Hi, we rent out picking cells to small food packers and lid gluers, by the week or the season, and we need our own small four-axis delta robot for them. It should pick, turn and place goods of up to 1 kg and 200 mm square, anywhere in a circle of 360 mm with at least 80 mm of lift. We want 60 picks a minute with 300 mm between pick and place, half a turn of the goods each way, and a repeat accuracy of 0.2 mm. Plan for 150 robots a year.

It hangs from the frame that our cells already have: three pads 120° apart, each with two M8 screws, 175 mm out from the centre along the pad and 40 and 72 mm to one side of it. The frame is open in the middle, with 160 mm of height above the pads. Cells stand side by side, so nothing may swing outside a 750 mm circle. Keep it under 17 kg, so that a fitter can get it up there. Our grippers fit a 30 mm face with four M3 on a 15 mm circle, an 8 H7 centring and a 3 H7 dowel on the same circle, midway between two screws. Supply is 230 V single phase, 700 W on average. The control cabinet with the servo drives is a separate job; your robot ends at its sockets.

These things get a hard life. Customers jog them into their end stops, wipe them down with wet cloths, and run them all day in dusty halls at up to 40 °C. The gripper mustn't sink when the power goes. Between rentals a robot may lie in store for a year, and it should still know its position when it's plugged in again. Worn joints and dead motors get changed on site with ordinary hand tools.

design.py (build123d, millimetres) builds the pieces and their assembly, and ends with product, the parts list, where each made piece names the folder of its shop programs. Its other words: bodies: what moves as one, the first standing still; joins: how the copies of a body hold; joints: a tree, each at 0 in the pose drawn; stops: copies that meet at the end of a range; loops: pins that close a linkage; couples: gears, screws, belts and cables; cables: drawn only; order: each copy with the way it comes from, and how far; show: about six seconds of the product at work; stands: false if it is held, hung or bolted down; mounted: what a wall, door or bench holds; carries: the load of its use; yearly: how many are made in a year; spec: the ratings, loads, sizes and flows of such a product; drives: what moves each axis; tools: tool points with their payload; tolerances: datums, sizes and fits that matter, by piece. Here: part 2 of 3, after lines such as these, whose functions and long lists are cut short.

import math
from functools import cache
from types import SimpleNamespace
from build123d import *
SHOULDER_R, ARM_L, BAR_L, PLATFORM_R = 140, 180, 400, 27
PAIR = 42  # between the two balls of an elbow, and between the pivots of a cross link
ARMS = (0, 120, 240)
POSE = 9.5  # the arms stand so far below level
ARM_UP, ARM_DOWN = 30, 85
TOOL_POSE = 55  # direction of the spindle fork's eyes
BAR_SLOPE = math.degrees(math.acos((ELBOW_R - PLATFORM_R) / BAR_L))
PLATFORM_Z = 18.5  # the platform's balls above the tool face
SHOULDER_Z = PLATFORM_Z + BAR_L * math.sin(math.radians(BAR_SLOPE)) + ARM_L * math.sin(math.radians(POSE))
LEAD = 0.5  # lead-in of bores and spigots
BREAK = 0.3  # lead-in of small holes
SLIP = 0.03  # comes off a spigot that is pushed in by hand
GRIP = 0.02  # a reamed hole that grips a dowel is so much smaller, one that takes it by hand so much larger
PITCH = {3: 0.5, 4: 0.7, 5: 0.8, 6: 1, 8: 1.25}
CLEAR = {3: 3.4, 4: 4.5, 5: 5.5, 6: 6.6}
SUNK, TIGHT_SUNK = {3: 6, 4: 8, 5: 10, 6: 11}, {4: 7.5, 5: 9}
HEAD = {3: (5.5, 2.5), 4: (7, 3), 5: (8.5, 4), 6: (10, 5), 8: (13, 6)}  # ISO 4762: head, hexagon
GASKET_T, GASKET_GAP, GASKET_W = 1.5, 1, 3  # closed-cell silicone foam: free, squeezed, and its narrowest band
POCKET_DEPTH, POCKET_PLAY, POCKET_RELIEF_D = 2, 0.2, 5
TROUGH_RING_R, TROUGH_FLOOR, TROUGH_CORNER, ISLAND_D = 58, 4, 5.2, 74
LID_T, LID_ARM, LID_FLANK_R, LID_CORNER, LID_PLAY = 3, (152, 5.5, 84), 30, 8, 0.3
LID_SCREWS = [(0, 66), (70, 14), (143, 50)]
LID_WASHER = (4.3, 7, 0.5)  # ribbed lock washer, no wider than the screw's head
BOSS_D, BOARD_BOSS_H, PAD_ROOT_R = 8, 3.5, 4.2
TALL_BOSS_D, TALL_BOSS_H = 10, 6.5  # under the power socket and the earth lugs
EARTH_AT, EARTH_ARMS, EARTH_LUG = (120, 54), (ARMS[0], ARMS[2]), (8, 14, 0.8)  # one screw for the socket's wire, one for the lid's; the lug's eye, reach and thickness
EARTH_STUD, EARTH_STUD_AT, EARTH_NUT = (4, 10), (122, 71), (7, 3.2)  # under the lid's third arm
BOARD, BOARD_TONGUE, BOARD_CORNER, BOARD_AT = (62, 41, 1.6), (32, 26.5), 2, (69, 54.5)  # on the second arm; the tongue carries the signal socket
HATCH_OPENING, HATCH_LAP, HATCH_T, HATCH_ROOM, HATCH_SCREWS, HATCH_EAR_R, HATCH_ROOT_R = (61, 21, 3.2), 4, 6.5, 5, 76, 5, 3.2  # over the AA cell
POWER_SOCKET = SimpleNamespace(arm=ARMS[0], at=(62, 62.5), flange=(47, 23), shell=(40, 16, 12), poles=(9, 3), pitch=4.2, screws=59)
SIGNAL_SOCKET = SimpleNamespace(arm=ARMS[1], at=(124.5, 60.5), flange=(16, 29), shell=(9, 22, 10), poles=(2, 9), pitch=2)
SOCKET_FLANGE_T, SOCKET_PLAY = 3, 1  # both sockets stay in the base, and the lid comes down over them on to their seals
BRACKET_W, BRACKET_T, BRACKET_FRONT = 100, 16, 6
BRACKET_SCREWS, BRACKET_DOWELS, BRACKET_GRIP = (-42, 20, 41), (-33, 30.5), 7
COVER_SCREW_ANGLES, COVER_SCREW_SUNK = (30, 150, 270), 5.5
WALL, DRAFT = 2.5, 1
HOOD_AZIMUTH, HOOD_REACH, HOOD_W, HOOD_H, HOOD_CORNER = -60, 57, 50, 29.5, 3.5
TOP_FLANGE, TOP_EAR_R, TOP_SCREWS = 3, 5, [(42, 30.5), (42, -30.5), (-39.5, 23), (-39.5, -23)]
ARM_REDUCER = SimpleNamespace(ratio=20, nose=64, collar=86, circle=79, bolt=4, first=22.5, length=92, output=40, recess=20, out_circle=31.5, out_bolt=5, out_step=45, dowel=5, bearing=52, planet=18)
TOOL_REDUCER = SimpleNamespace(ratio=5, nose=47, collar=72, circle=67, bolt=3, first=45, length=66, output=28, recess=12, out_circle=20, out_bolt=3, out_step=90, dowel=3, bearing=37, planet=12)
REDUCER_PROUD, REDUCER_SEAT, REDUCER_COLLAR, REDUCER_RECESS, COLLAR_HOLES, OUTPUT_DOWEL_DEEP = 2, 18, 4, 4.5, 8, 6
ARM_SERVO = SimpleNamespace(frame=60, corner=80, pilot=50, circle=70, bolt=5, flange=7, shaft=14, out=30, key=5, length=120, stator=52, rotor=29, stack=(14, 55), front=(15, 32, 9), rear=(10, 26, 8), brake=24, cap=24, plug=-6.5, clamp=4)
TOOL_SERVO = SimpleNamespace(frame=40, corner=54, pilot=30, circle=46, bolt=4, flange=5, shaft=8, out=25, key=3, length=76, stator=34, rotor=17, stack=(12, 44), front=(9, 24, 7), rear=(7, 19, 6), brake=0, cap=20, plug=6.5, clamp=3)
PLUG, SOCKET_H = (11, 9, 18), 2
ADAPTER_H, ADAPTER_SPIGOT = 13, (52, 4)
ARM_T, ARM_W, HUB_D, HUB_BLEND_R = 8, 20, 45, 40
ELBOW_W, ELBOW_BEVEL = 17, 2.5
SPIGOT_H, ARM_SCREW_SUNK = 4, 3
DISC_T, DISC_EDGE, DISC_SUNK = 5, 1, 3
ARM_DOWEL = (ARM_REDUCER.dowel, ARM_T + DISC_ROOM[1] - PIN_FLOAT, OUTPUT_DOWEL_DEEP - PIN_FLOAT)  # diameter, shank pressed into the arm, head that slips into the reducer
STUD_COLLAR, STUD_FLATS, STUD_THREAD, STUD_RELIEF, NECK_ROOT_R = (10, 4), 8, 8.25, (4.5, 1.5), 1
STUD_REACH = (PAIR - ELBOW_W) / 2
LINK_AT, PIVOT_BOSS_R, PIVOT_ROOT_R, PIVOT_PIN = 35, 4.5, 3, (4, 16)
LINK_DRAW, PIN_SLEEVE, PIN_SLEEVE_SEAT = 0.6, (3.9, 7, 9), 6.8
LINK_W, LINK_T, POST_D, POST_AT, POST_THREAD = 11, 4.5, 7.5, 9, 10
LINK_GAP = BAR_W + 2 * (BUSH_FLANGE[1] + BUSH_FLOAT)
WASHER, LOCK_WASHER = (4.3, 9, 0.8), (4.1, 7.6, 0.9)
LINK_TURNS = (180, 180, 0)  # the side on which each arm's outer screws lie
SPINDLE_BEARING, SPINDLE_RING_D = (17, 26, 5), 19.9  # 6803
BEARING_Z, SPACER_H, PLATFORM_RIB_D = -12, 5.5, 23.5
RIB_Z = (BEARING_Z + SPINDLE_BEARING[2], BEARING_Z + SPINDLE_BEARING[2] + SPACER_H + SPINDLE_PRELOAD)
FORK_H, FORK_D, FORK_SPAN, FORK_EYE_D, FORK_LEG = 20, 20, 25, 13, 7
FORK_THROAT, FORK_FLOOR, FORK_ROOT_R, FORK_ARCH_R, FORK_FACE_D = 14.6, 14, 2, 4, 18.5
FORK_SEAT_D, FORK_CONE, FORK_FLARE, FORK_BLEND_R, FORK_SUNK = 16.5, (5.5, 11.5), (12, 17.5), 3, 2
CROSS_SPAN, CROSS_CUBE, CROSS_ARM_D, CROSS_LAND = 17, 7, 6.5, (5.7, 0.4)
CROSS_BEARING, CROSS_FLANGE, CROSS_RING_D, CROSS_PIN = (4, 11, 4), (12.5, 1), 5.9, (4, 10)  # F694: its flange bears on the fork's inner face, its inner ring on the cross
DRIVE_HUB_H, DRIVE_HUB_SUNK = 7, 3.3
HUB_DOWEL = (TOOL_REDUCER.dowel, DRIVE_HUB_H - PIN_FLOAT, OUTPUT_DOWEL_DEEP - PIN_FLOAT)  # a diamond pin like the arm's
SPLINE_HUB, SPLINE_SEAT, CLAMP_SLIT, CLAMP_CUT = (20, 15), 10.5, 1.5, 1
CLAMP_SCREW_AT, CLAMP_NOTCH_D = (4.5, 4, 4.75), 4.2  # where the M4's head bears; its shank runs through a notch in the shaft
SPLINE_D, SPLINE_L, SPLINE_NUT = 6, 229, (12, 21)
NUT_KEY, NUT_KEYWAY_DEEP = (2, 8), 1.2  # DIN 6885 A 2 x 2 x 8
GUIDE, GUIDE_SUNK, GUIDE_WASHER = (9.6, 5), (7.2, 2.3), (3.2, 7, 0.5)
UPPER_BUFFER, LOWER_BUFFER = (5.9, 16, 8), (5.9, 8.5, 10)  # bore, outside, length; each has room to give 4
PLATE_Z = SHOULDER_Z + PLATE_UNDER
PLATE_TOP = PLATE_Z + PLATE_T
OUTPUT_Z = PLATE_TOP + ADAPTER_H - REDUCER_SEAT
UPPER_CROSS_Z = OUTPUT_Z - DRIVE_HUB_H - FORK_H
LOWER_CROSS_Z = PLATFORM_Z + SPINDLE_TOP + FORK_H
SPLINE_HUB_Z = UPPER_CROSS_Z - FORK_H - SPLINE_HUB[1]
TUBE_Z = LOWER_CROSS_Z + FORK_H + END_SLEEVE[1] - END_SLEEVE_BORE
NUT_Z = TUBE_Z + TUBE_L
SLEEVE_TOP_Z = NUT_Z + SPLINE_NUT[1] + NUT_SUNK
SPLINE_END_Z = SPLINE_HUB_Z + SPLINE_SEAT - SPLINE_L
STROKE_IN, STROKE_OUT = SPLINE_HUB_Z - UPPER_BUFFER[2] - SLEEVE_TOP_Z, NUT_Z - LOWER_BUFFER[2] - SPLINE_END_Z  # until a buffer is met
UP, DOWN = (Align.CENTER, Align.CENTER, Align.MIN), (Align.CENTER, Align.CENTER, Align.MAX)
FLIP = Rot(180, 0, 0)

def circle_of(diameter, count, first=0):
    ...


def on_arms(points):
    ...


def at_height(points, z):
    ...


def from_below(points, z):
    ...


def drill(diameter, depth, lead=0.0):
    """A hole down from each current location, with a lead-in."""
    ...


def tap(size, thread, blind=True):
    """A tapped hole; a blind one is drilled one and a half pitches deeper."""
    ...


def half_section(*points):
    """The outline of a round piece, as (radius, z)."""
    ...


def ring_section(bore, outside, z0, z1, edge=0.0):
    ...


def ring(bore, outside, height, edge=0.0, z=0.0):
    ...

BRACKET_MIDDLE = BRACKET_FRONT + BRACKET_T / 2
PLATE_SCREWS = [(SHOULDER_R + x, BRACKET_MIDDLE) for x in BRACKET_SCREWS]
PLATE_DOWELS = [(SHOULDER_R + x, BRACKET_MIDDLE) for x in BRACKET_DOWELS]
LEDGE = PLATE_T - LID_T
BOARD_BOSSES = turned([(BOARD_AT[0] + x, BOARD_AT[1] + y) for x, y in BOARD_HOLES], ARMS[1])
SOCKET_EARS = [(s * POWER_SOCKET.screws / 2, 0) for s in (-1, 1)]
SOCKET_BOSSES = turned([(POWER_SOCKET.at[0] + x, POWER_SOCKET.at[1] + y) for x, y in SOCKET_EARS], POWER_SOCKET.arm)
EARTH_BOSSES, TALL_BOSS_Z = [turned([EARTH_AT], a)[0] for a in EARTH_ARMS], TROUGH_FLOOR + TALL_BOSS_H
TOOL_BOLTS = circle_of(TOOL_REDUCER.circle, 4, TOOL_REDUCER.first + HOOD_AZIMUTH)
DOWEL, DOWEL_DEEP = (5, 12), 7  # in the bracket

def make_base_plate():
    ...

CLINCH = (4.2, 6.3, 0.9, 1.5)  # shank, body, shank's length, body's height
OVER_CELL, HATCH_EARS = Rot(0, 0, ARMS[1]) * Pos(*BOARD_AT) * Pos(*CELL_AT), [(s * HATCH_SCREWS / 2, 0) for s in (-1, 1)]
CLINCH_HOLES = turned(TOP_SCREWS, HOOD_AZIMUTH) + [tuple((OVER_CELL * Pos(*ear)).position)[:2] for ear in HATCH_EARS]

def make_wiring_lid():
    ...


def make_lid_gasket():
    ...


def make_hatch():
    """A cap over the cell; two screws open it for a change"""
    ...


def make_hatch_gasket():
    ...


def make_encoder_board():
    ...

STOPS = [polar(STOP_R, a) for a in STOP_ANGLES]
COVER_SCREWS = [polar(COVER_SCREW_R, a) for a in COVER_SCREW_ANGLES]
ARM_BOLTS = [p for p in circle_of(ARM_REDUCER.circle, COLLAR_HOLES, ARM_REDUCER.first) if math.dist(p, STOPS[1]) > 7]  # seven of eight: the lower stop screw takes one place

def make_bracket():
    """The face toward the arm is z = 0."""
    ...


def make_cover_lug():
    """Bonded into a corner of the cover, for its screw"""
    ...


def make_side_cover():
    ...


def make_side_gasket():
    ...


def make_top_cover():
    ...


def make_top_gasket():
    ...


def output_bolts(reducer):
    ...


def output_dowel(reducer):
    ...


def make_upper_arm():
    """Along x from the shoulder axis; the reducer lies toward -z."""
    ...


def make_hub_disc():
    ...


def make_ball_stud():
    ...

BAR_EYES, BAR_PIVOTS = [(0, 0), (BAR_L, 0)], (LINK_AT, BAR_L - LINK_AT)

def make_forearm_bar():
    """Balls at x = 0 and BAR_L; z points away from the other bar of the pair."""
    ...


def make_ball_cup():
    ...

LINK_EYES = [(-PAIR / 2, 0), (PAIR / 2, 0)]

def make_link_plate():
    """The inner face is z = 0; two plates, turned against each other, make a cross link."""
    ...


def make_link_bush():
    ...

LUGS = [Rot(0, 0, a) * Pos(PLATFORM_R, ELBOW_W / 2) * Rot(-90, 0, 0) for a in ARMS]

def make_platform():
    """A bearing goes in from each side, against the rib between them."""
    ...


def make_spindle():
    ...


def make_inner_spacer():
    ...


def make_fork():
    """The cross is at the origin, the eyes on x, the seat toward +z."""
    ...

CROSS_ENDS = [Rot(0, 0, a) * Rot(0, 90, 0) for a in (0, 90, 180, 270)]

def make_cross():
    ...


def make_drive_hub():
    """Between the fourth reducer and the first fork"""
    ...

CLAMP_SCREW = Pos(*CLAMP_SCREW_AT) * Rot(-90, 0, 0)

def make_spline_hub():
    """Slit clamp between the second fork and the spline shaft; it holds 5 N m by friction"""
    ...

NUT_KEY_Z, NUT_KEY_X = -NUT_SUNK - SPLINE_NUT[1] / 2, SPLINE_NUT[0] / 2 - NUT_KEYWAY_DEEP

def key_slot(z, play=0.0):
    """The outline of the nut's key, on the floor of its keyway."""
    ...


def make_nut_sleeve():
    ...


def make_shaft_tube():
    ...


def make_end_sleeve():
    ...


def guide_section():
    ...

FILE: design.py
def make_guide_bush():
    """Steadies the spline's end in the tube and carries the lower buffer"""
    with BuildPart() as bush:
        revolve(guide_section())
    return bush.part


ADAPTER_HOLES = circle_of(TOOL_REDUCER.circle, 4, TOOL_REDUCER.first)


def adapter_section():
    bore, rim, spigot, end = TOOL_REDUCER.nose / 2, TOOL_REDUCER.collar / 2, (ADAPTER_SPIGOT[0] - SLIP) / 2, -ADAPTER_SPIGOT[1]
    return half_section((bore, end), (spigot - LEAD, end), (spigot, end + LEAD), (spigot, 0), (rim, 0), (rim, ADAPTER_H), (bore + LEAD, ADAPTER_H), (bore, ADAPTER_H - LEAD))


def make_drive_adapter():
    """Carries the fourth drive over the base's bore"""
    with BuildPart() as adapter:
        revolve(adapter_section())
        with at_height(ADAPTER_HOLES, ADAPTER_H):
            drill(CLEAR[3], ADAPTER_H)
    return adapter.part


# ================================================================ bought drives
def frame_outline(servo):
    with BuildSketch() as outline:
        Rectangle(servo.frame, servo.frame)
        Circle(servo.corner / 2, mode=Mode.INTERSECT)
    return outline.sketch


def fluted_outline(servo):
    """The frame behind the flange, with its corners open for the screws."""
    with BuildSketch() as outline:
        add(frame_outline(servo))
        with PolarLocations(servo.circle / 2 + servo.bolt, 4, 45):
            SlotCenterToCenter(2 * servo.bolt, HEAD[servo.bolt][0] + 1, mode=Mode.SUBTRACT)
    return outline.sketch


def servo_bolts(servo):
    return circle_of(servo.circle, 4, 45)


def shield_z(servo):
    return -servo.stack[1] - 4


def frame_end(servo):
    return servo.cap - servo.length


def plug_seats(servo):
    """Middle of the power socket and of the encoder socket, on the +y side."""
    return [(servo.plug, servo.frame / 2, frame_end(servo) + PLUG[2]), (-servo.plug, servo.frame / 2, frame_end(servo) - servo.cap / 2)]


def add_socket(seat):
    with Locations(seat):
        Box(PLUG[0] - 3, 2 * SOCKET_H + 6, PLUG[2] - 6)
        Box(PLUG[0], 2 * SOCKET_H, PLUG[2] - 2)


def servo_housing(servo):
    with BuildPart() as housing:
        extrude(frame_outline(servo), amount=-servo.flange)
        extrude(fluted_outline(servo), amount=frame_end(servo))
        Cylinder((servo.pilot - SLIP) / 2, 3, align=UP)
        chamfer(housing.edges().sort_by(Axis.Z)[-1], LEAD)
        add_socket(plug_seats(servo)[0])
        with at_height(servo_bolts(servo), 0):
            drill(CLEAR[servo.bolt], servo.flange)
        with at_height([(0, 0)], 3):
            drill(servo.front[1] - 4, servo.length)
        drill(servo.front[1], servo.length)
        with at_height([(0, 0)], -servo.front[2]):
            drill(servo.stator, servo.length)
    return housing.part


def servo_stator(servo):
    start, end = servo.stack
    with BuildPart() as stator:
        revolve(ring_section(servo.rotor + 1, servo.stator, -end, -start))
        revolve(ring_section(servo.rotor + 3, servo.stator - 3, -end - 3, 3 - start, 1))
    return stator.part


def servo_bearing(size, z):
    bore, outside, wide = size
    with BuildPart() as bearing:
        revolve(ring_section(bore, outside, z - wide, z, BREAK))
        for face in (z - wide - LEAD, z - LEAD):
            revolve(ring_section(bore + (outside - bore) * 0.3, outside - (outside - bore) * 0.25, face, face + 2 * LEAD), mode=Mode.SUBTRACT)
    return bearing.part


def servo_shield(servo):
    return ring(servo.rear[1], servo.stator, servo.rear[2], z=shield_z(servo) - servo.rear[2])


def servo_brake(servo):
    front = shield_z(servo) - servo.rear[2] - 2
    with BuildPart() as brake:
        revolve(ring_section(servo.rear[0] + 8, servo.stator, front - servo.brake, front - 8))
        revolve(ring_section(servo.stator - 8, servo.stator, front - 8, front))
        revolve(ring_section(servo.rear[0] + 8, servo.stator, front - 3, front))
    return brake.part


def servo_encoder(servo):
    back = frame_end(servo)
    with BuildPart() as encoder:
        revolve(ring_section(servo.rear[0] + 1, servo.stator, back, back + 2))
        revolve(ring_section(servo.stator - 10, servo.stator - 6, back - 9, back))
        with at_height([(0, 0)], back - 9):
            Cylinder(servo.stator / 2 - 3, 1.6, align=DOWN)
            Box(8, 8, 3, align=DOWN)
    return encoder.part


def servo_cap(servo):
    with BuildPart() as cap:
        extrude(Pos(0, 0, frame_end(servo)) * fluted_outline(servo), amount=-servo.cap)
        add_socket(plug_seats(servo)[1])
        with at_height([(0, 0)], frame_end(servo)):
            drill(servo.stator - 2, servo.cap - 2)
    return cap.part


def servo_rotor(servo):
    start, end = servo.stack
    shaft, front, rear, back = (servo.shaft - GRIP) / 2, servo.front[0] / 2 - GRIP, servo.rear[0] / 2 - GRIP, frame_end(servo)
    with BuildPart() as rotor:
        revolve(half_section((0, servo.out), (shaft - LEAD, servo.out), (shaft, servo.out - LEAD), (shaft, 3), (front, 3), (front, -servo.front[2] - 0.05), (front + 2, -servo.front[2] - 0.05), (front + 2, -start),
                             (servo.rotor / 2, -start), (servo.rotor / 2, -end), (rear + 1.5, -end), (rear + 1.5, shield_z(servo) + 0.05), (rear, shield_z(servo) + 0.05), (rear, back - 7), (0, back - 7)))
        revolve(ring_section(0, servo.stator - 12, back - 7, back - 6))  # code disc
        if servo.brake:
            disc = shield_z(servo) - servo.rear[2] - 5.2
            revolve(ring_section(0, servo.stator - 9, disc - 4.6, disc))
        with BuildSketch(Plane.YZ):
            with Locations((0, servo.out / 2 + 2)):
                SlotOverall(servo.out - 10, servo.key - SLIP, rotation=90)
        extrude(amount=-shaft - 0.4 * servo.key)
    return rotor.part


def clamp_seat(reducer, servo):
    """Where the head of the input hub's clamp screw bears, on the side away from the cables."""
    return Pos(servo.shaft / 2 + 0.85 * servo.clamp, -servo.clamp, 10 - reducer.length) * Rot(90, 0, 0)


def reducer_housing(reducer, servo):
    nose, back = (reducer.nose - SLIP) / 2, -reducer.length
    with BuildPart() as housing:
        revolve(half_section((0, -REDUCER_PROUD), (nose - LEAD, -REDUCER_PROUD), (nose, -REDUCER_PROUD - LEAD), (nose, back + 16), (0, back + 16)))
        revolve(ring_section(0, reducer.collar, -REDUCER_SEAT - REDUCER_COLLAR, -REDUCER_SEAT))
        extrude(Pos(0, 0, back) * frame_outline(servo), amount=16)
        with at_height(circle_of(reducer.circle, COLLAR_HOLES, reducer.first), -REDUCER_SEAT):
            drill(CLEAR[reducer.bolt], REDUCER_COLLAR)
        drill(reducer.output + 1, 4)
        with at_height([(0, 0)], -3):
            drill(reducer.bearing, 21)
            drill(reducer.bearing - 2, reducer.length - servo.out - 3)
        with from_below([(0, 0)], back):
            drill(servo.shaft + 12.2, servo.out + 1)
            drill(servo.pilot - 4, 16)
            drill(servo.pilot, 3.5, LEAD)
        with from_below(servo_bolts(servo), back):
            tap(servo.bolt, 12, blind=False)
        with Locations(clamp_seat(reducer, servo) * Pos(0, 0, servo.frame / 2)):
            drill(SUNK[servo.clamp], servo.frame / 2)
    return housing.part


def reducer_output(reducer, servo):
    """Output flange, with the carrier and planets of the last stage."""
    journal, orbit = reducer.output / 2 - GRIP, (reducer.bearing - reducer.planet) / 2 - 1.2
    with BuildPart() as output:
        revolve(half_section((0, 0), (journal - LEAD, 0), (journal, -LEAD), (journal, -24.1), (reducer.bearing / 2 - 2, -24.1), (reducer.bearing / 2 - 2, -27), (0, -27)))
        with at_height(circle_of(2 * orbit, 3), -27):
            Cylinder(reducer.planet / 2, 9, align=DOWN)
        drill(reducer.recess, REDUCER_RECESS, LEAD)
        with at_height(output_bolts(reducer), 0):
            tap(reducer.out_bolt, 9, blind=False)
        with at_height(output_dowel(reducer), 0):
            drill(reducer.dowel, OUTPUT_DOWEL_DEEP)
    return output.part


def reducer_input(reducer, servo):
    """Sun shaft, with the keyed clamp hub for the motor's shaft."""
    back, sun = -reducer.length, reducer.bearing / 2 - reducer.planet - 1.4
    with BuildPart() as hub:
        revolve(half_section((0, -27.5), (sun, -27.5), (sun, back + servo.out + 2), (servo.shaft / 2 + 6, back + servo.out + 2), (servo.shaft / 2 + 6, back + 5), (0, back + 5)))
        revolve(ring_section(0, servo.shaft + 4 * servo.clamp + 2, back + 5, back + 15))
        with from_below([(0, 0)], back + 5):
            drill(servo.shaft, servo.out - 4.5, LEAD)
        with Locations(clamp_seat(reducer, servo)):
            Cylinder(SUNK[servo.clamp] / 2, servo.frame, align=UP, mode=Mode.SUBTRACT)
            drill(CLEAR[servo.clamp], servo.clamp)
            tap(servo.clamp, servo.frame, blind=False)
        with Locations((0, 0, back)):
            Box(servo.shaft / 2 + 0.45 * servo.key, servo.key, servo.out, align=(Align.MAX, Align.CENTER, Align.MIN), mode=Mode.SUBTRACT)
            Box(servo.frame, 1, 16, align=(Align.MIN, Align.CENTER, Align.MIN), mode=Mode.SUBTRACT)
    return hub.part


def reducer_bearings(reducer):
    with BuildPart() as pair:
        for z in (-8, -17):
            add(servo_bearing((reducer.output, reducer.bearing, 7), z))
        revolve(ring_section(reducer.bearing - 3, reducer.bearing - 1, -17, -15))
    return pair.part


def reducer_seal(reducer):
    lip, seat = reducer.output / 2 - 0.3, reducer.bearing / 2  # the lip presses on the journal
    with BuildPart() as seal:
        revolve(half_section((lip + 0.7, -3), (seat, -3), (seat, -7), (seat - 1, -7), (seat - 1, -4), (lip + 1.8, -4), (lip + 1.5, -6.5), (lip, -6.5), (lip, -5.5)))
    return seal.part


def make_servo_plug():
    """Angled, keyed plug; it stands on y = 0 and its cable leaves toward +z."""
    with BuildPart() as plug:
        Box(*PLUG, align=(Align.CENTER, Align.MIN, Align.CENTER))
        fillet(plug.edges().group_by(Axis.Y)[-1], 1.5)
        Box(PLUG[0] - 3, 6.2, PLUG[2] - 6, mode=Mode.SUBTRACT)
    return plug.part


def contacts(socket):
    """Column by column."""
    return [tuple(place.position)[:2] for place in GridLocations(socket.pitch, socket.pitch, *socket.poles).local_locations]


def socket_body(socket):
    """Keyed by its two cut corners; the seal's face is z = 0."""
    with BuildPart() as body:
        with BuildSketch():
            RectangleRounded(*socket.flange, 2)
        extrude(amount=-SOCKET_FLANGE_T)
        with BuildSketch() as shell:
            Rectangle(*socket.shell[:2])
            chamfer(shell.vertices().group_by(Axis.X)[0], 2)
        extrude(amount=socket.shell[2])
        with at_height(contacts(socket), socket.shell[2]):
            drill(socket.pitch / 2, 4)
    return body.part


SOCKET_Z = LEDGE - GASKET_GAP
SOCKET_BACK_Z = SOCKET_Z - SOCKET_FLANGE_T


def make_power_socket():
    """It stands on two ears, with 9 of room under its back for the cores, whose crimped contacts latch in from below."""
    with BuildPart() as socket:
        add(socket_body(POWER_SOCKET))
        with BuildSketch(Plane.XY.offset(-SOCKET_FLANGE_T)):
            SlotCenterToCenter(POWER_SOCKET.screws, TALL_BOSS_D)
            Rectangle(*POWER_SOCKET.shell[:2], mode=Mode.SUBTRACT)
        extrude(amount=TALL_BOSS_Z - SOCKET_BACK_Z)
        with at_height(SOCKET_EARS, 0):
            drill(CLEAR[3], TALL_BOSS_H)
        with from_below(contacts(POWER_SOCKET), -SOCKET_FLANGE_T):
            drill(3, 6)
    return socket.part


def make_signal_socket():
    """It stands on the board, in which its pins are soldered."""
    with BuildPart() as socket:
        add(socket_body(SIGNAL_SOCKET))
        Box(*SIGNAL_SOCKET.shell[:2], SOCKET_Z - TROUGH_FLOOR - BOARD_BOSS_H - BOARD[2], align=DOWN)
    return socket.part


def socket_seal(socket):
    with BuildPart() as seal:
        with BuildSketch():
            RectangleRounded(*socket.flange, 2)
            Rectangle(*socket.shell[:2], mode=Mode.SUBTRACT)
        extrude(amount=GASKET_T)
    return seal.part


def make_earth_lug():
    eye, reach, thick = EARTH_LUG
    with BuildPart() as lug:
        Cylinder(eye / 2, thick, align=UP)
        Box(reach - 2, eye / 2, thick, align=(Align.MAX, Align.CENTER, Align.MIN))
        with Locations((3 - reach, 0, eye / 4)):
            Cylinder(eye / 4, 6, rotation=(0, 90, 0))
        Cylinder(WASHER[0] / 2, thick, align=UP, mode=Mode.SUBTRACT)
    return lug.part


def make_spline_shaft():
    """Its lower end is z = 0; two ball grooves run its length. The clamp screw's notch sets the forks in phase and keeps the shaft from dropping."""
    with BuildPart() as shaft:
        Cylinder((SPLINE_D - GRIP) / 2, SPLINE_L, align=UP)
        chamfer(shaft.edges().filter_by(GeomType.CIRCLE), BREAK)
        with Locations(*[(0, s * SPLINE_D / 2) for s in (-1, 1)]):
            Cylinder(0.8, SPLINE_L - SPLINE_SEAT, align=UP, mode=Mode.SUBTRACT)
        with from_below([(0, 0)], 0):
            tap(3, 7, blind=False)
        with Locations(Pos(0, 0, SPLINE_L - SPLINE_SEAT) * CLAMP_SCREW):
            drill(CLAMP_NOTCH_D, SPLINE_HUB[0])
    return shaft.part


def make_spline_nut():
    with BuildPart() as nut:
        revolve(ring_section(SPLINE_D + 0.04, SPLINE_NUT[0] - GRIP, 0, SPLINE_NUT[1], BREAK))
        with Locations(*[(0, s * SPLINE_D / 2) for s in (-1, 1)]):
            Cylinder(0.77, SPLINE_NUT[1], align=UP)
        extrude(key_slot(SPLINE_NUT[1] / 2, GRIP), amount=NUT_KEY[0], mode=Mode.SUBTRACT)
    return nut.part


# ================================================================ standard parts
def add_hexagon_socket(across_flats, z, depth):
    with BuildSketch(Plane.XY.offset(z)) as socket:
        RegularPolygon(across_flats / 2, 6, major_radius=False)
    extrude(socket.sketch, amount=-depth, mode=Mode.SUBTRACT)


@cache
def cap_screw(size, length):
    (head, key), tip, edge = HEAD[size], min(0.12 * size, 0.6), size / 10
    with BuildPart() as screw:
        revolve(half_section((0, -length), (size / 2 - tip, -length), (size / 2, tip - length), (size / 2, 0), (head / 2, 0), (head / 2, size - edge), (head / 2 - edge, size), (0, size)))
        add_hexagon_socket(key, size, 0.55 * size)
    return screw.part


@cache
def button_screw(length):
    with BuildPart() as screw:
        revolve(half_section((0, -length), (1.15, -length), (1.5, 0.35 - length), (1.5, 0), (2.85, 0), (2.85, 0.25), (2.6, 0.65), (1.2, 1.65), (0, 1.65)))
        add_hexagon_socket(2, 1.65, 1)
    return screw.part


def make_nut_key():
    with BuildPart() as key:
        extrude(key_slot(0), amount=NUT_KEY[0])
    return key.part


def make_earth_stud():
    size, length = EARTH_STUD
    with BuildPart() as stud:
        Cylinder(size / 2, length, align=UP)
        chamfer(stud.edges().sort_by(Axis.Z)[-1], 0.12 * size)
    return stud.part


def make_earth_nut():
    across_flats, high = EARTH_NUT
    with BuildPart() as nut:
        with BuildSketch():
            RegularPolygon(across_flats / 2, 6, major_radius=False)
        extrude(amount=high)
        revolve(ring_section(EARTH_STUD[0], across_flats + 1.1, 0, high), mode=Mode.INTERSECT)
    return nut.part


@cache
def dowel(diameter, length):
    with BuildPart() as pin:
        Cylinder(diameter / 2, length, align=UP)
        chamfer(pin.edges().filter_by(GeomType.CIRCLE), diameter / 10)
    return pin.part


def diamond_pin(diameter, shank, head):
    """The round shank stands on z = 0. The head, below it, bears with two narrow lands on y only: it clocks its piece, and leaves the centring to the pilot."""
    radius, land, waist, lead = (diameter - GRIP) / 2, diameter / 4, 0.8 * diameter, diameter / 10
    with BuildPart() as pin:
        revolve(half_section((0, -head), (radius - lead, -head), (radius, lead - head), (radius, 0), (0, 0)))
        with BuildSketch():
            Polygon((land / 2, -radius), (waist / 2, 0), (land / 2, radius), (-land / 2, radius), (-waist / 2, 0), (-land / 2, -radius), align=None)
        extrude(amount=-head, mode=Mode.INTERSECT)
        Cylinder(diameter / 2, shank, align=UP)
        chamfer(pin.edges().sort_by(Axis.Z)[-1], lead)
    return pin.part


def outer_ring(size, inner):
    with BuildPart() as outer:
        revolve(ring_section(inner + 0.1, size[1], 0, size[2]))
        chamfer([e for e in outer.edges().filter_by(GeomType.CIRCLE) if e.radius > size[1] / 2 - 0.01], BREAK)
        for face in (-BREAK, size[2] - BREAK):
            revolve(ring_section(inner, (size[1] + inner) / 2 + 0.8, face, face + 2 * BREAK), mode=Mode.SUBTRACT)
    return outer.part


def make_cross_outer_ring():
    with BuildPart() as outer:
        add(outer_ring(CROSS_BEARING, CROSS_RING_D))
        revolve(ring_section(CROSS_BEARING[1] - 1, CROSS_FLANGE[0], 0, CROSS_FLANGE[1]))
    return outer.part


def make_clinch_nut():
    shank, body, deep, high = CLINCH
    with BuildPart() as nut:
        revolve(half_section((1.5, -deep), (shank / 2, -deep), (shank / 2, 0), (body / 2, 0), (body / 2, high), (1.5, high)))
    return nut.part


# ================================================================ places
# Each shoulder: x outward, y up, z from the drive toward the arm.
SHOULDERS = [Rot(0, 0, a) * Pos(SHOULDER_R, 0, SHOULDER_Z) * Rot(90, 0, 0) for a in ARMS]
UPPER_ARMS = [s * Rot(0, 0, -POSE) for s in SHOULDERS]
BRACKETS = [s * Pos(0, 0, -BRACKET_FRONT) for s in SHOULDERS]
REDUCERS = [s * Pos(0, 0, -ARM_T / 2) for s in SHOULDERS]
OUTPUTS = [a * Pos(0, 0, -ARM_T / 2) for a in UPPER_ARMS]
SERVOS = [r * Pos(0, 0, -ARM_REDUCER.length) for r in REDUCERS]
COVER_SEATS = [b * Pos(0, 0, -BRACKET_T) * Rot(0, 180, 0) for b in BRACKETS]
COVERS = [c * Pos(0, 0, GASKET_GAP) for c in COVER_SEATS]
# Each parallelogram: x from the platform to the elbow, z along the balls' axis.
FOREARMS = [Rot(0, 0, a) * Pos(PLATFORM_R, 0, PLATFORM_Z) * Rot(90, 0, 0) * Rot(0, 0, BAR_SLOPE) for a in ARMS]
BARS = [f * Rot(side, 0, 0) * Pos(0, 0, PAIR / 2) for f in FOREARMS for side in (0, 180)]
CUPS = [b * Pos(x, y) for b in BARS for x, y in BAR_EYES]
STUDS = [f * Pos(x, y) * Rot(0, 0, -BAR_SLOPE) * Rot(side, 0, 0) * Pos(0, 0, PAIR / 2) for f in FOREARMS for side in (0, 180) for x, y in BAR_EYES]
LINKS = [f * Pos(x, 0) * Rot(-90, 0, 0) * Rot(0, 0, turn - 90) for f, turn in zip(FOREARMS, LINK_TURNS) for x in BAR_PIVOTS]
PLATES = [link * Rot(0, side, 0) * Pos(0, 0, -LINK_GAP / 2) for link in LINKS for side in (0, 180)]
LINK_SCREWS = [p * Pos(-POST_AT, 0, -LINK_T) * FLIP for p in PLATES]
BASE, LID, PLATFORM = Pos(0, 0, PLATE_Z), Pos(0, 0, PLATE_TOP), Pos(0, 0, PLATFORM_Z)
HOOD = LID * Rot(0, 0, HOOD_AZIMUTH)
TOOL_GEAR = Pos(0, 0, OUTPUT_Z) * Rot(0, 0, HOOD_AZIMUTH + 90) * FLIP
TOOL_MOTOR = TOOL_GEAR * Pos(0, 0, -TOOL_REDUCER.length)
DRIVEN, BETWEEN = Rot(0, 0, TOOL_POSE), Rot(0, 0, TOOL_POSE + 90)  # the two forks of the shaft between stand in phase
DRIVE_HUB = Pos(0, 0, OUTPUT_Z - DRIVE_HUB_H) * DRIVEN
CROSSES = [Pos(0, 0, z) * DRIVEN for z in (UPPER_CROSS_Z, LOWER_CROSS_Z)]
FORKS = [CROSSES[0], CROSSES[0] * Rot(0, 0, 90) * FLIP, CROSSES[1] * Rot(0, 0, 90), CROSSES[1] * FLIP]
TRUNNIONS = [c * end for c in CROSSES for end in CROSS_ENDS]
SPINDLE_BEARINGS = [PLATFORM * Pos(0, 0, BEARING_Z + k * (SPINDLE_BEARING[2] + SPACER_H)) for k in (0, 1)]
SPLINE_HEAD, SPLINE_END = Pos(0, 0, SPLINE_HUB_Z) * BETWEEN, Pos(0, 0, SPLINE_END_Z) * BETWEEN
GUIDE_SCREW = SPLINE_END * Pos(0, 0, GUIDE_SUNK[1] - GUIDE[1]) * FLIP
PIVOTS = [b * Pos(x, 0) * Rot(90, 0, 0) for b in BARS for x in BAR_PIVOTS]
HATCH = LID * OVER_CELL
EARTH_SEATS = [*[BASE * Rot(0, 0, a) * Pos(*EARTH_AT, TALL_BOSS_Z) for a in EARTH_ARMS], LID * Rot(0, 0, EARTH_ARMS[1]) * Pos(*EARTH_STUD_AT, -LID_T) * FLIP]
SOCKETS = [BASE * Rot(0, 0, s.arm) * Pos(*s.at, SOCKET_Z) for s in (POWER_SOCKET, SIGNAL_SOCKET)]

if __name__ == "__main__":
    bracket, side_cover, side_gasket, arm, disc = make_bracket(), make_side_cover(), make_side_gasket(), make_upper_arm(), make_hub_disc()

    stud, bar, cup, link_plate, bush = make_ball_stud(), make_forearm_bar(), make_ball_cup(), make_link_plate(), make_link_bush()
    fork, cross, inner_spacer, plug, clinch = make_fork(), make_cross(), make_inner_spacer(), make_servo_plug(), make_clinch_nut()
    washer, lock_washer, cover_lug = ring(*WASHER), ring(*LOCK_WASHER), make_cover_lug()
    cross_inner, cross_outer = ring(CROSS_BEARING[0], CROSS_RING_D, CROSS_BEARING[2]), make_cross_outer_ring()
    spindle_inner, spindle_outer = ring(SPINDLE_BEARING[0], SPINDLE_RING_D, SPINDLE_BEARING[2]), outer_ring(SPINDLE_BEARING, SPINDLE_RING_D)

    def each(places, piece):
        return [place * piece for place in places]

    def pattern(places, points, z, piece, flip=False):
        return [place * Pos(x, y, z) * Rot(180 * flip, 0, 0) * piece for place in places for x, y in points]

    assembly = Compound(children=[
        BASE * make_base_plate(),  # Base plate-1
        *each(BRACKETS, bracket),  # Bracket
        *pattern([BASE], on_arms(PLATE_DOWELS), POCKET_DEPTH - DOWEL_DEEP, dowel(*DOWEL)),  # Bracket dowel
        *pattern([BASE], on_arms(PLATE_SCREWS), POCKET_DEPTH + BRACKET_GRIP, cap_screw(6, 16)),  # Bracket screw
        *pattern(BRACKETS, STOPS, 0, cap_screw(8, 10)),  # Stop screw
        *each(REDUCERS, reducer_housing(ARM_REDUCER, ARM_SERVO)),  # Arm reducer housing
        *each(REDUCERS, reducer_bearings(ARM_REDUCER)),  # Arm reducer bearings
        *each(REDUCERS, reducer_seal(ARM_REDUCER)),  # Arm reducer seal
        *each(OUTPUTS, reducer_output(ARM_REDUCER, ARM_SERVO)),  # Arm reducer output
        *each(REDUCERS, reducer_input(ARM_REDUCER, ARM_SERVO)),  # Arm reducer input
        *each(REDUCERS, clamp_seat(ARM_REDUCER, ARM_SERVO) * cap_screw(4, 12)),  # Arm clamp screw
        *pattern(REDUCERS, ARM_BOLTS, -REDUCER_SEAT - REDUCER_COLLAR, cap_screw(4, 12), flip=True),  # Arm reducer screw
        *each(SERVOS, servo_housing(ARM_SERVO)),  # Arm servo housing
        *each(SERVOS, servo_stator(ARM_SERVO)),  # Arm servo stator
        *each(SERVOS, servo_rotor(ARM_SERVO)),  # Arm servo rotor
        *each(SERVOS, servo_bearing(ARM_SERVO.front, 0)),  # Arm servo front bearing
        *each(SERVOS, servo_bearing(ARM_SERVO.rear, shield_z(ARM_SERVO))),  # Arm servo rear bearing
        *each(SERVOS, servo_shield(ARM_SERVO)),  # Arm servo shield
        *each(SERVOS, servo_brake(ARM_SERVO)),  # Arm servo brake
        *each(SERVOS, servo_encoder(ARM_SERVO)),  # Arm servo encoder
        *each(SERVOS, servo_cap(ARM_SERVO)),  # Arm servo cap
        *pattern(SERVOS, servo_bolts(ARM_SERVO), -ARM_SERVO.flange, cap_screw(5, 16), flip=True),  # Arm servo screw
        *each(COVER_SEATS, side_gasket),  # Side gasket
        *each(COVERS, side_cover),  # Side cover
        *[c * Rot(0, 0, a) * cover_lug for c in COVERS for a in COVER_SCREW_ANGLES],  # Cover lug
        *pattern(BRACKETS, COVER_SCREWS, -COVER_SCREW_SUNK, cap_screw(5, 20)),  # Cover screw
        *each(UPPER_ARMS, arm),  # Upper arm
        *pattern(OUTPUTS, output_dowel(ARM_REDUCER), 0, diamond_pin(*ARM_DOWEL)),  # Arm dowel
        *pattern(UPPER_ARMS, output_bolts(ARM_REDUCER), ARM_T / 2 - ARM_SCREW_SUNK, cap_screw(5, 12)),  # Arm screw
        *pattern(UPPER_ARMS, [(0, 0)], ARM_T / 2, disc),  # Hub disc
        *pattern(UPPER_ARMS, [(0, 0)], ARM_T / 2 + DISC_T - DISC_SUNK, cap_screw(5, 12)),  # Disc screw
        *each(STUDS, stud),  # Ball stud
        *each(BARS, bar),  # Forearm bar
        *each(CUPS, cup),  # Ball cup
        *pattern(PIVOTS, [(0, 0)], -PIN_SLEEVE[2] / 2, ring(*PIN_SLEEVE)),  # Pin sleeve
        *pattern(PIVOTS, [(0, 0)], -PIVOT_PIN[1] / 2, dowel(*PIVOT_PIN)),  # Link pin
        *each(PLATES, link_plate),  # Link plate
        *pattern(PLATES, LINK_EYES, 0, bush),  # Link bush
        *each(LINK_SCREWS, washer),  # Link washer
        *pattern(LINK_SCREWS, [(0, 0)], WASHER[2], lock_washer),  # Link lock washer
        *pattern(LINK_SCREWS, [(0, 0)], WASHER[2] + LOCK_WASHER[2], cap_screw(4, 14)),  # Link screw
        PLATFORM * make_platform(),  # Platform-1
        *[PLATFORM * Pos(0, 0, z) * spindle_outer for z in (BEARING_Z, RIB_Z[1])],  # Spindle bearing outer ring
        *each(SPINDLE_BEARINGS, spindle_inner),  # Spindle bearing inner ring
        *pattern(SPINDLE_BEARINGS, [(0, 0)], SPINDLE_BEARING[2], inner_spacer),  # Inner spacer
        PLATFORM * DRIVEN * make_spindle(),  # Spindle-1
        *each(FORKS, fork),  # Fork
        *pattern(FORKS, [(0, 0)], FORK_FLOOR + FORK_SUNK, cap_screw(4, 8), flip=True),  # Fork screw
        *each(CROSSES, cross),  # Cross
        *pattern(TRUNNIONS, [(0, 0)], CROSS_SPAN / 2, cross_outer),  # Cross bearing outer ring
        *pattern(TRUNNIONS, [(0, 0)], CROSS_SPAN / 2, cross_inner),  # Cross bearing inner ring
        *pattern(TRUNNIONS, [(0, 0)], FORK_SPAN / 2 - CROSS_PIN[1], dowel(*CROSS_PIN)),  # Cross pin
        Pos(0, 0, LOWER_CROSS_Z + FORK_H) * BETWEEN * make_end_sleeve(),  # End sleeve-1
        Pos(0, 0, TUBE_Z) * make_shaft_tube(),  # Shaft tube-1
        Pos(0, 0, SLEEVE_TOP_Z) * BETWEEN * make_nut_sleeve(),  # Nut sleeve-1
        Pos(0, 0, NUT_Z) * BETWEEN * make_spline_nut(),  # Spline nut-1
        Pos(0, 0, SLEEVE_TOP_Z + NUT_KEY_Z) * BETWEEN * make_nut_key(),  # Nut key-1
        SPLINE_END * make_spline_shaft(),  # Spline shaft-1
        SPLINE_END * ring(*LOWER_BUFFER),  # Lower buffer-1
        SPLINE_END * make_guide_bush(),  # Guide bush-1
        GUIDE_SCREW * ring(*GUIDE_WASHER),  # Guide washer-1
        GUIDE_SCREW * Pos(0, 0, GUIDE_WASHER[2]) * button_screw(8),  # Guide screw-1
        SPLINE_HEAD * FLIP * ring(*UPPER_BUFFER),  # Upper buffer-1
        SPLINE_HEAD * make_spline_hub(),  # Spline hub-1
        SPLINE_HEAD * CLAMP_SCREW * cap_screw(4, 12),  # Spline screw-1
        DRIVE_HUB * make_drive_hub(),  # Drive hub-1
        *pattern([DRIVE_HUB], output_dowel(TOOL_REDUCER), DRIVE_HUB_H, diamond_pin(*HUB_DOWEL), flip=True),  # Hub dowel
        *pattern([DRIVE_HUB], output_bolts(TOOL_REDUCER), DRIVE_HUB_SUNK, cap_screw(3, 8), flip=True),  # Hub screw
        HOOD * make_drive_adapter(),  # Drive adapter-1
        TOOL_GEAR * reducer_housing(TOOL_REDUCER, TOOL_SERVO),  # Tool reducer housing-1
        TOOL_GEAR * reducer_bearings(TOOL_REDUCER),  # Tool reducer bearings-1
        TOOL_GEAR * reducer_seal(TOOL_REDUCER),  # Tool reducer seal-1
        Pos(0, 0, OUTPUT_Z) * DRIVEN * FLIP * reducer_output(TOOL_REDUCER, TOOL_SERVO),  # Tool reducer output-1
        TOOL_GEAR * reducer_input(TOOL_REDUCER, TOOL_SERVO),  # Tool reducer input-1
        TOOL_GEAR * clamp_seat(TOOL_REDUCER, TOOL_SERVO) * cap_screw(3, 8),  # Tool clamp screw-1
        *pattern([LID], TOOL_BOLTS, ADAPTER_H + REDUCER_COLLAR, cap_screw(3, 25)),  # Tool reducer screw
        TOOL_MOTOR * servo_housing(TOOL_SERVO),  # Tool servo housing-1
        TOOL_MOTOR * servo_stator(TOOL_SERVO),  # Tool servo stator-1
        TOOL_MOTOR * servo_rotor(TOOL_SERVO),  # Tool servo rotor-1
        TOOL_MOTOR * servo_bearing(TOOL_SERVO.front, 0),  # Tool servo front bearing-1
        TOOL_MOTOR * servo_bearing(TOOL_SERVO.rear, shield_z(TOOL_SERVO)),  # Tool servo rear bearing-1
        TOOL_MOTOR * servo_shield(TOOL_SERVO),  # Tool servo shield-1
        TOOL_MOTOR * servo_encoder(TOOL_SERVO),  # Tool servo encoder-1
        TOOL_MOTOR * servo_cap(TOOL_SERVO),  # Tool servo cap-1
        *pattern([TOOL_MOTOR], servo_bolts(TOOL_SERVO), -TOOL_SERVO.flange, cap_screw(4, 12), flip=True),  # Tool servo screw
        *[m * Pos(plug_seats(s)[0]) * Pos(0, SOCKET_H) * plug for m, s in [*zip(SERVOS, [ARM_SERVO] * 3), (TOOL_MOTOR, TOOL_SERVO)]],  # Power plug
        *[m * Pos(plug_seats(s)[1]) * Pos(0, SOCKET_H) * plug for m, s in [*zip(SERVOS, [ARM_SERVO] * 3), (TOOL_MOTOR, TOOL_SERVO)]],  # Encoder plug
        BASE * Rot(0, 0, ARMS[1]) * Pos(*BOARD_AT, TROUGH_FLOOR + BOARD_BOSS_H) * make_encoder_board(),  # Encoder board-1
        *pattern([BASE], BOARD_BOSSES, TROUGH_FLOOR + BOARD_BOSS_H + BOARD[2], cap_screw(3, 6)),  # Board screw
        *each(EARTH_SEATS, make_earth_lug()),  # Earth lug
        *pattern(EARTH_SEATS, [(0, 0)], EARTH_LUG[2], lock_washer),  # Earth lock washer
        *pattern(EARTH_SEATS[:2], [(0, 0)], EARTH_LUG[2] + LOCK_WASHER[2], cap_screw(4, 8)),  # Earth screw
        EARTH_SEATS[2] * Pos(0, 0, -LID_T) * make_earth_stud(),  # Earth stud-1
        EARTH_SEATS[2] * Pos(0, 0, EARTH_LUG[2] + LOCK_WASHER[2]) * make_earth_nut(),  # Earth nut-1
        BASE * Pos(0, 0, LEDGE - GASKET_GAP) * make_lid_gasket(),  # Lid gasket-1
        LID * Pos(0, 0, -LID_T) * make_wiring_lid(),  # Wiring lid-1
        *pattern([LID], CLINCH_HOLES, -LID_T, clinch, flip=True),  # Clinch nut
        *pattern([LID], on_arms(LID_SCREWS), 0, ring(*LID_WASHER)),  # Lid lock washer
        *pattern([LID], on_arms(LID_SCREWS), LID_WASHER[2], cap_screw(4, 10)),  # Lid screw
        SOCKETS[0] * make_power_socket(),  # Power socket-1
        SOCKETS[0] * socket_seal(POWER_SOCKET),  # Power seal-1
        SOCKETS[1] * make_signal_socket(),  # Signal socket-1
        SOCKETS[1] * socket_seal(SIGNAL_SOCKET),  # Signal seal-1
        *pattern([BASE], SOCKET_BOSSES, SOCKET_BACK_Z, cap_screw(3, 8)),  # Socket screw
        HATCH * make_hatch_gasket(),  # Hatch gasket-1
        HATCH * Pos(0, 0, GASKET_GAP) * make_hatch(),  # Hatch-1
        *pattern([HATCH], HATCH_EARS, GASKET_GAP + HATCH_T, button_screw(12)),  # Hatch screw
        HOOD * make_top_gasket(),  # Top gasket-1
        HOOD * Pos(0, 0, GASKET_GAP) * make_top_cover(),  # Top cover-1
        *pattern([HOOD], TOP_SCREWS, GASKET_GAP + WALL, button_screw(8)),  # Top cover screw
    ])


# ================================================================ product
def named(piece, *numbers):
    return [f"{piece}-{n}" for n in numbers]


def share(piece, count, k):
    """The k-th lot of so many copies."""
    return named(piece, *range(k * count + 1, (k + 1) * count + 1))


def spot(place, *point):
    return [round(v, 3) for v in (place * Pos(*point)).position]


def way(place, *direction):
    return [round(v, 5) for v in (place * Pos(*direction)).position - place.position]


def made(name, material, finish):
    return name, {"folder": name.lower().replace(" ", "_"), "material": material, "finish": finish}


def standard(names, designation, finish="stainless steel"):
    return [(name, {"bought": designation, "finish": finish}) for name in names.split(", ")]


def hardened_pin(name, size):
    return name, {"bought": "dowel pin ISO 8734 {} m6 x {}, hardened stainless".format(*size), "finish": "stainless steel", "material": "stainless steel 420", "grams": round(0.006 * size[0] ** 2 * size[1], 2)}


def locating_pin(name, size):
    diameter, shank, head = size
    return name, {"bought": f"diamond locating pin, shank {diameter} m6 x {shank:g}, head {diameter - GRIP:g} x {head}, hardened stainless", "finish": "stainless steel", "material": "stainless steel 420",
                  "grams": round(0.006 * diameter**2 * (shank + 0.7 * head), 2)}


def unit(prefix, designation, parts, threads={}):
    return [(f"{prefix} {part}", {"bought": designation, "finish": finish, "material": material, "grams": grams, **({"threads": threads[part]} if part in threads else {})}) for part, (finish, material, grams) in parts.items()]


def thread(size, place, z0, z1, male=False):
    return {"male": male, "d": size, "pitch": PITCH[size], "from": spot(place, 0, 0, z0), "to": spot(place, 0, 0, z1)}


def tapped(size, points, z0, z1):
    return [thread(size, Pos(x, y), z0, z1) for x, y in points]


def reducer_unit(prefix, designation, reducer, servo, grams):
    parts = {"housing": ("blackened steel", "steel"), "bearings": ("steel", "steel"), "seal": ("black rubber", "rubber NBR"), "output": ("steel", "steel"), "input": ("steel", "steel")}
    threads = {"housing": tapped(servo.bolt, servo_bolts(servo), -reducer.length, 12 - reducer.length), "output": tapped(reducer.out_bolt, output_bolts(reducer), 0, -9),
               "input": [thread(servo.clamp, clamp_seat(reducer, servo), -servo.clamp - 0.5, -3 * servo.clamp)]}
    return unit(prefix, designation, {p: (*look, g) for (p, look), g in zip(parts.items(), grams)}, threads)


def servo_unit(prefix, designation, grams):
    parts = {"housing": ("black paint", "aluminium"), "stator": ("copper", "steel"), "rotor": ("steel", "steel"), "front bearing": ("steel", "steel"), "rear bearing": ("steel", "steel"),
             "shield": ("aluminium", "aluminium"), "encoder": ("green plastic", "FR4"), "cap": ("black plastic", "PBT-GF30"), "brake": ("zinc steel", "steel")}
    return unit(prefix, designation, {p: (*look, g) for (p, look), g in zip(parts.items(), grams)})


AL, HARD_AL, STAINLESS, ACETAL = "aluminium 6061-T6", "aluminium 7075-T6", "stainless steel 303", "acetal (POM)"
BLACK, WHITE, YELLOW, GREY = "#2b2b2d anodised aluminium", "#f0eeec plastic", "#a3a04e plastic", "#9a9a9a aluminium"
SPLINE = f"ball spline slide, {SPLINE_D} mm shaft x {SPLINE_L}, nut 12 x 21, 4.4 N m, shaft ends tapped and notched to order"

pieces = dict([
    made("Base plate", AL, BLACK), made("Bracket", AL, BLACK), made("Wiring lid", "aluminium 5052-H32", BLACK), made("Hatch", AL, BLACK), made("Drive adapter", AL, "aluminium"),
    made("Side cover", "ABS V0", WHITE), made("Top cover", "ABS V0", WHITE), made("Cover lug", AL, "aluminium"), made("Encoder board", "FR4", "green"),
    *[made(name, "foam", "dark grey rubber") for name in ("Side gasket", "Top gasket", "Lid gasket", "Hatch gasket")],
    made("Upper arm", HARD_AL, "aluminium"), made("Hub disc", AL, "aluminium"), made("Ball stud", STAINLESS, "stainless steel"),
    made("Forearm bar", HARD_AL, "aluminium"), made("Ball cup", ACETAL, YELLOW), made("Link plate", AL, GREY), made("Link bush", ACETAL, YELLOW),
    made("Platform", HARD_AL, GREY), made("Spindle", STAINLESS, "stainless steel"), made("Inner spacer", STAINLESS, "stainless steel"),
    made("Fork", HARD_AL, GREY), made("Cross", STAINLESS, "stainless steel"), made("Drive hub", HARD_AL, "aluminium"), made("Spline hub", HARD_AL, "aluminium"),
    made("Nut sleeve", AL, BLACK), made("Shaft tube", AL, BLACK), made("End sleeve", AL, BLACK), made("Guide bush", ACETAL, "white plastic"),
    *reducer_unit("Arm reducer", "helical planetary reducer, flange type 64, 20:1, 3 arcmin, 50 N m", ARM_REDUCER, ARM_SERVO, (660, 90, 6, 370, 124)),
    *reducer_unit("Tool reducer", "helical planetary reducer, flange type 47, 5:1, 3 arcmin, 15 N m", TOOL_REDUCER, TOOL_SERVO, (330, 42, 3, 150, 45)),
    *servo_unit("Arm servo", "AC servo motor 60 mm, 230 V 400 W, 1.27 N m, with 24 V brake and 17-bit multi-turn encoder", (330, 440, 275, 30, 19, 36, 25, 40, 250)),
    *servo_unit("Tool servo", "AC servo motor 40 mm, 230 V 100 W, 0.32 N m, with 17-bit multi-turn encoder", (110, 170, 85, 14, 7, 10, 14, 16)),
    *unit("Spline", SPLINE, {"shaft": ("steel", "steel", 48), "nut": ("steel", "steel", 9)}, {"shaft": tapped(3, [(0, 0)], 0, 7)}),
    *unit("Power", "keyed and latched servo power plug, 6 poles, 250 V 7 A", {"plug": ("black plastic", "PBT-GF30", 5)}),
    *unit("Encoder", "keyed and latched encoder plug, 7 poles, shielded", {"plug": ("black plastic", "PBT-GF30", 5)}),
    *unit("Power", "keyed socket with flange seal, 27 crimp poles, 250 V 10 A", {"socket": ("dark grey plastic", "PBT-GF30", 30), "seal": ("dark grey rubber", "foam", 0.3)}),
    *unit("Signal", "keyed board socket with flange seal, 16 poles and 2 for its shield", {"socket": ("zinc steel", "steel", 12), "seal": ("dark grey rubber", "foam", 0.2)}),
    *unit("Earth", "ring terminal M4, 1.5 mm2", {"lug": ("tin", "copper", 1)}),
    *[part for prefix in ("Link lock", "Earth lock") for part in unit(prefix, "spring washer DIN 127 M4, stainless", {"washer": ("stainless steel", "stainless steel 304", 0.2)})],
    *unit("Lid lock", "ribbed lock washer M4, {} x {} x {}, stainless".format(*LID_WASHER), {"washer": ("stainless steel", "stainless spring steel 301", 0.1)}),
    *unit("Nut", "parallel key DIN 6885 A 2 x 2 x 8", {"key": ("steel", "steel C45", 0.2)}),
    *unit("Pin", "rubber sleeve 3.9 x 7 x 9, 70 Shore A", {"sleeve": ("black rubber", "rubber NBR", 0.3)}),
    *unit("Upper", "polyurethane buffer 6 x 16 x 8, 70 Shore A", {"buffer": ("black rubber", "TPU", 1.7)}),
    *unit("Lower", "polyurethane buffer 6 x 8.5 x 10, 95 Shore A", {"buffer": ("black rubber", "TPU", 0.4)}),
    hardened_pin("Link pin", PIVOT_PIN), hardened_pin("Cross pin", CROSS_PIN), locating_pin("Arm dowel", ARM_DOWEL), locating_pin("Hub dowel", HUB_DOWEL),
    *standard("Spindle bearing outer ring, Spindle bearing inner ring", "BEARING 6803", "steel"),
    *unit("Cross bearing", "flanged ball bearing F694ZZ, 4 x 11 x 4, static rating 350 N", {"outer ring": ("steel", "steel", 1.5), "inner ring": ("steel", "steel", 0.4)}),
    *standard("Stop screw", "ISO4762 M8x10"), *standard("Bracket screw", "ISO4762 M6x16"),
    *standard("Cover screw", "ISO4762 M5x20"), *standard("Arm servo screw", "ISO4762 M5x16"), *standard("Arm screw, Disc screw", "ISO4762 M5x12"),
    *standard("Arm reducer screw, Arm clamp screw, Tool servo screw, Spline screw", "ISO4762 M4x12"), *standard("Lid screw", "ISO4762 M4x10"), *standard("Fork screw, Earth screw", "ISO4762 M4x8"),
    *standard("Tool reducer screw", "ISO4762 M3x25"), *standard("Link screw", "ISO4762 M4x14"), *standard("Hub screw, Socket screw, Tool clamp screw", "ISO4762 M3x8"), *standard("Board screw", "ISO4762 M3x6"),
    *standard("Guide screw, Top cover screw", "ISO7380 M3x8"), *standard("Hatch screw", "ISO7380 M3x12"), *standard("Link washer", "ISO7089 M4"), *standard("Guide washer", "ISO7089 M3"),
    *standard("Bracket dowel", "ISO2338 5x12"),
    *standard("Clinch nut", "CLINCH M3"), *standard("Earth stud", "STUD M4x10"), *standard("Earth nut", "ISO4032 M4"),
])
# The ball studs, and the screws of drives, arms and centre shaft, are set with medium thread locker.
# The ball studs, of cold-drawn bar, take 4 N m: their collars then stay shut to 5 N m of bending, three times what the peak torque gives. The spline's clamp screw takes 2.5 N m.
# The diamond pins are pressed into arm and hub on the bench, their lands square to the radius; nothing is pressed against a reducer's bearings.
# The spline nut is bonded in its sleeve with retaining compound, which carries the torque without lash; the key is pressed into the nut, and sets the phase.
# The screws in the lid's clinch nuts are set with thread sealant; brackets, drive adapter and the reducers' collars sit on flange sealant.
# Fits, threads and the seats of the earth lugs and of the board are masked from the anodising.

pieces["Ball stud"]["threads"] = [thread(6, Pos(), -STUD_REACH - STUD_THREAD, -STUD_REACH - STUD_RELIEF[1], male=True)]
pieces["Upper arm"]["threads"] = tapped(6, [(ARM_L, 0)], ELBOW_W / 2, -ELBOW_W / 2)
pieces["Platform"]["threads"] = [thread(6, lug, 0, -ELBOW_W) for lug in LUGS]

# ---------------------------------------------------------------- bodies, joints and joins
ARM_SERVO_PARTS = [n for n in pieces if n.startswith("Arm servo") and "screw" not in n]
ARM_REDUCER_PARTS = [n for n in pieces if n.startswith("Arm reducer") and "screw" not in n]
TOOL_SERVO_PARTS = [n + "-1" for n in pieces if n.startswith("Tool servo") and "screw" not in n]
TOOL_REDUCER_PARTS = [n + "-1" for n in pieces if n.startswith("Tool reducer") and "screw" not in n]
Z_UP, Z_DOWN = [0, 0, 1], [0, 0, -1]
ARM_SCREWS = len(output_bolts(ARM_REDUCER))
SIDE_SWING, CARDAN_TILT = 33, 37
# The controller keeps the three arms to poses that belong together, in jog too: the platform stays in the working cylinder, which takes 5 in and 133 out of
# the telescope, and no elbow closes under 40 degrees, where the cross link would meet the arm. In an overrun the buffers stop the telescope, the stop screws a single arm.
# An arm is zeroed on a setting pin in its bracket, axis 4 with a gauge from the flange's dowel to the flank of a platform lug.
OTHERS_DOWN = 20  # an arm rises more than 15 degrees only with the other two lower, as they are in the working cylinder


def cross_copies(k):
    return [f"Cross-{k + 1}", *share("Cross pin", 4, k), *share("Cross bearing inner ring", 4, k)]


def fork_copies(k, *trunnions):
    return [f"Fork-{k}", f"Fork screw-{k}", *named("Cross bearing outer ring", *trunnions)]


def hinge(name, on, moves, at, axis, **more):
    return {"name": name, "type": "hinge", "on": on, "moves": moves, "at": at, "axis": axis, **more}


bodies = {
    "frame": ["Base plate-1"],
    "platform": ["Platform-1", *named("Spindle bearing outer ring", 1, 2), *named("Ball stud", *range(1, 12, 2))],
    "tool rotor": ["Tool servo rotor-1", "Tool reducer input-1", "Tool clamp screw-1"],
    "drive hub": ["Tool reducer output-1", "Drive hub-1", "Hub dowel-1", *share("Hub screw", 4, 0), *fork_copies(1, 1, 3)],
    "upper cross": cross_copies(0),
    "spline": ["Spline shaft-1", "Spline hub-1", "Spline screw-1", "Upper buffer-1", "Lower buffer-1", "Guide bush-1", "Guide washer-1", "Guide screw-1", *fork_copies(2, 2, 4)],
    "tube": ["Shaft tube-1", "Nut sleeve-1", "End sleeve-1", "Spline nut-1", "Nut key-1", *fork_copies(3, 6, 8)],
    "lower cross": cross_copies(1),
    "spindle": ["Spindle-1", *named("Inner spacer", 1, 2), *named("Spindle bearing inner ring", 1, 2), *fork_copies(4, 5, 7)],
}
# The crosses' pins grip in the inner rings by their m6 tolerance, and are drawn at their nominal size
joints, loops, couples, drives, joins = [], [], [], [], []
for k, shoulder in enumerate(SHOULDERS):
    n, axis = k + 1, way(shoulder, 0, 0, -1)
    bodies[f"arm {n}"] = [f"Upper arm-{n}", f"Arm reducer output-{n}", f"Arm dowel-{n}", f"Hub disc-{n}", f"Disc screw-{n}", *share("Arm screw", ARM_SCREWS, k), *named("Ball stud", 4 * k + 2, 4 * k + 4)]
    bodies[f"rotor {n}"] = [f"Arm servo rotor-{n}", f"Arm reducer input-{n}", f"Arm clamp screw-{n}"]
    joints += [hinge(f"shoulder {n}", "frame", f"arm {n}", spot(shoulder, 0, 0, -BRACKET_MIDDLE), axis, range=[-ARM_UP - POSE, ARM_DOWN - POSE], after={f"shoulder {m}": OTHERS_DOWN for m in (1, 2, 3) if m != n}),
               hinge(f"motor {n}", "frame", f"rotor {n}", spot(SERVOS[k], 0, 0, -5), axis)]
    couples.append({"follows": f"motor {n}", "drive": f"shoulder {n}", "ratio": ARM_REDUCER.ratio, "between": [f"Arm reducer input-{n}", f"Arm reducer output-{n}"], "unit": True})
    drives.append({"joint": f"shoulder {n}", "by": [f"Arm servo stator-{n}", f"Arm servo rotor-{n}"], "rated": 12, "peak": 35, "speed": 1200, "brake": True})  # half of the motor's rating: it runs under a closed cover
    joins += [[f"Arm servo rotor-{n}", f"Arm reducer input-{n}", "clamp"], [f"Arm dowel-{n}", f"Upper arm-{n}", "press"],
              [f"Power plug-{n}", f"Arm servo housing-{n}", "press"], [f"Encoder plug-{n}", f"Arm servo cap-{n}", "press"],  # pushed on by hand and latched
              *[[c, f"Bracket-{n}", "press"] for c in share("Bracket dowel", 2, k)], *[[c, f"Side cover-{n}", "glue"] for c in share("Cover lug", 3, k)]]
    for side, letter in enumerate("ab"):
        b, name = 2 * k + side, f"bar {n}{letter}"
        bodies[name] = [f"Forearm bar-{b + 1}", *share("Ball cup", 2, b), *share("Pin sleeve", 2, b), *share("Link pin", 2, b)]
        joins += [[c, f"Forearm bar-{b + 1}", "press"] for c in share("Ball cup", 2, b) + share("Pin sleeve", 2, b)]
        joins += [[pin, sleeve, "press"] for pin, sleeve in zip(share("Link pin", 2, b), share("Pin sleeve", 2, b))]
        joints.append({"name": f"elbow {n}{letter}", "type": "ball", "on": f"arm {n}", "moves": name, "at": spot(BARS[b], BAR_L, 0, 0), "axis": axis})
        if b:
            loops.append({"between": [name, "platform"], "type": "ball", "at": spot(BARS[b], 0, 0, 0), "axis": axis})
    for end, word in enumerate(("lower", "upper")):
        j, name = 2 * k + end, f"{word} link {n}"
        bodies[name] = [c for piece in ("Link plate", "Link screw", "Link washer", "Link lock washer") for c in share(piece, 2, j)] + share("Link bush", 4, j)
        joins += [[c, f"Link plate-{p + 1}", "press"] for p in (2 * j, 2 * j + 1) for c in share("Link bush", 2, p)]
        joints.append(hinge(f"{word} pivot {n}", f"bar {n}a", name, spot(BARS[2 * k], BAR_PIVOTS[end], 0, 0), way(FOREARMS[k], 0, 1, 0), range=[-SIDE_SWING, SIDE_SWING]))
        # one pin, listed at each of its two bushes
        loops += [{"between": [name, f"bar {n}b"], "at": spot(BARS[2 * k + 1], BAR_PIVOTS[end], y, 0), "axis": way(FOREARMS[k], 0, 1, 0)} for y in (1 - PIVOT_PIN[1] / 2, PIVOT_PIN[1] / 2 - 1)]

joints += [
    {"name": "platform ball", "type": "ball", "on": "bar 1a", "moves": "platform", "at": spot(BARS[0], 0, 0, 0), "axis": way(SHOULDERS[0], 0, 0, -1)},
    hinge("axis 4", "frame", "drive hub", [0, 0, OUTPUT_Z + 12], Z_UP, range=[-360, 360]),
    hinge("motor 4", "frame", "tool rotor", spot(TOOL_MOTOR, 0, 0, -4), Z_UP),
    hinge("upper cardan a", "drive hub", "upper cross", [0, 0, UPPER_CROSS_Z], way(DRIVEN, 1, 0, 0), range=[-CARDAN_TILT, CARDAN_TILT]),
    hinge("upper cardan b", "upper cross", "spline", [0, 0, UPPER_CROSS_Z], way(DRIVEN, 0, 1, 0), range=[-CARDAN_TILT, CARDAN_TILT]),
    {"name": "telescope", "type": "slide", "on": "spline", "moves": "tube", "at": [0, 0, NUT_Z + SPLINE_NUT[1] / 2], "axis": Z_DOWN, "range": [-STROKE_IN, STROKE_OUT]},
    hinge("lower cardan a", "tube", "lower cross", [0, 0, LOWER_CROSS_Z], way(DRIVEN, 0, 1, 0), range=[-CARDAN_TILT, CARDAN_TILT]),
    hinge("spindle", "platform", "spindle", [0, 0, PLATFORM_Z], Z_UP),
]
# the lower cardan joint's second axis, listed at each of its two bearings
loops += [{"between": ["lower cross", "spindle"], "at": spot(CROSSES[1], s * (CROSS_SPAN + CROSS_BEARING[2]) / 2, 0, 0), "axis": way(DRIVEN, 1, 0, 0)} for s in (-1, 1)]
couples.append({"follows": "motor 4", "drive": "axis 4", "ratio": TOOL_REDUCER.ratio, "between": ["Tool reducer input-1", "Tool reducer output-1"], "unit": True})

drives.append({"joint": "axis 4", "by": ["Tool servo stator-1", "Tool servo rotor-1"], "rated": 1.5, "peak": 3, "speed": 3600, "brake": False})  # the servo drive holds the peak under the ball spline's rating
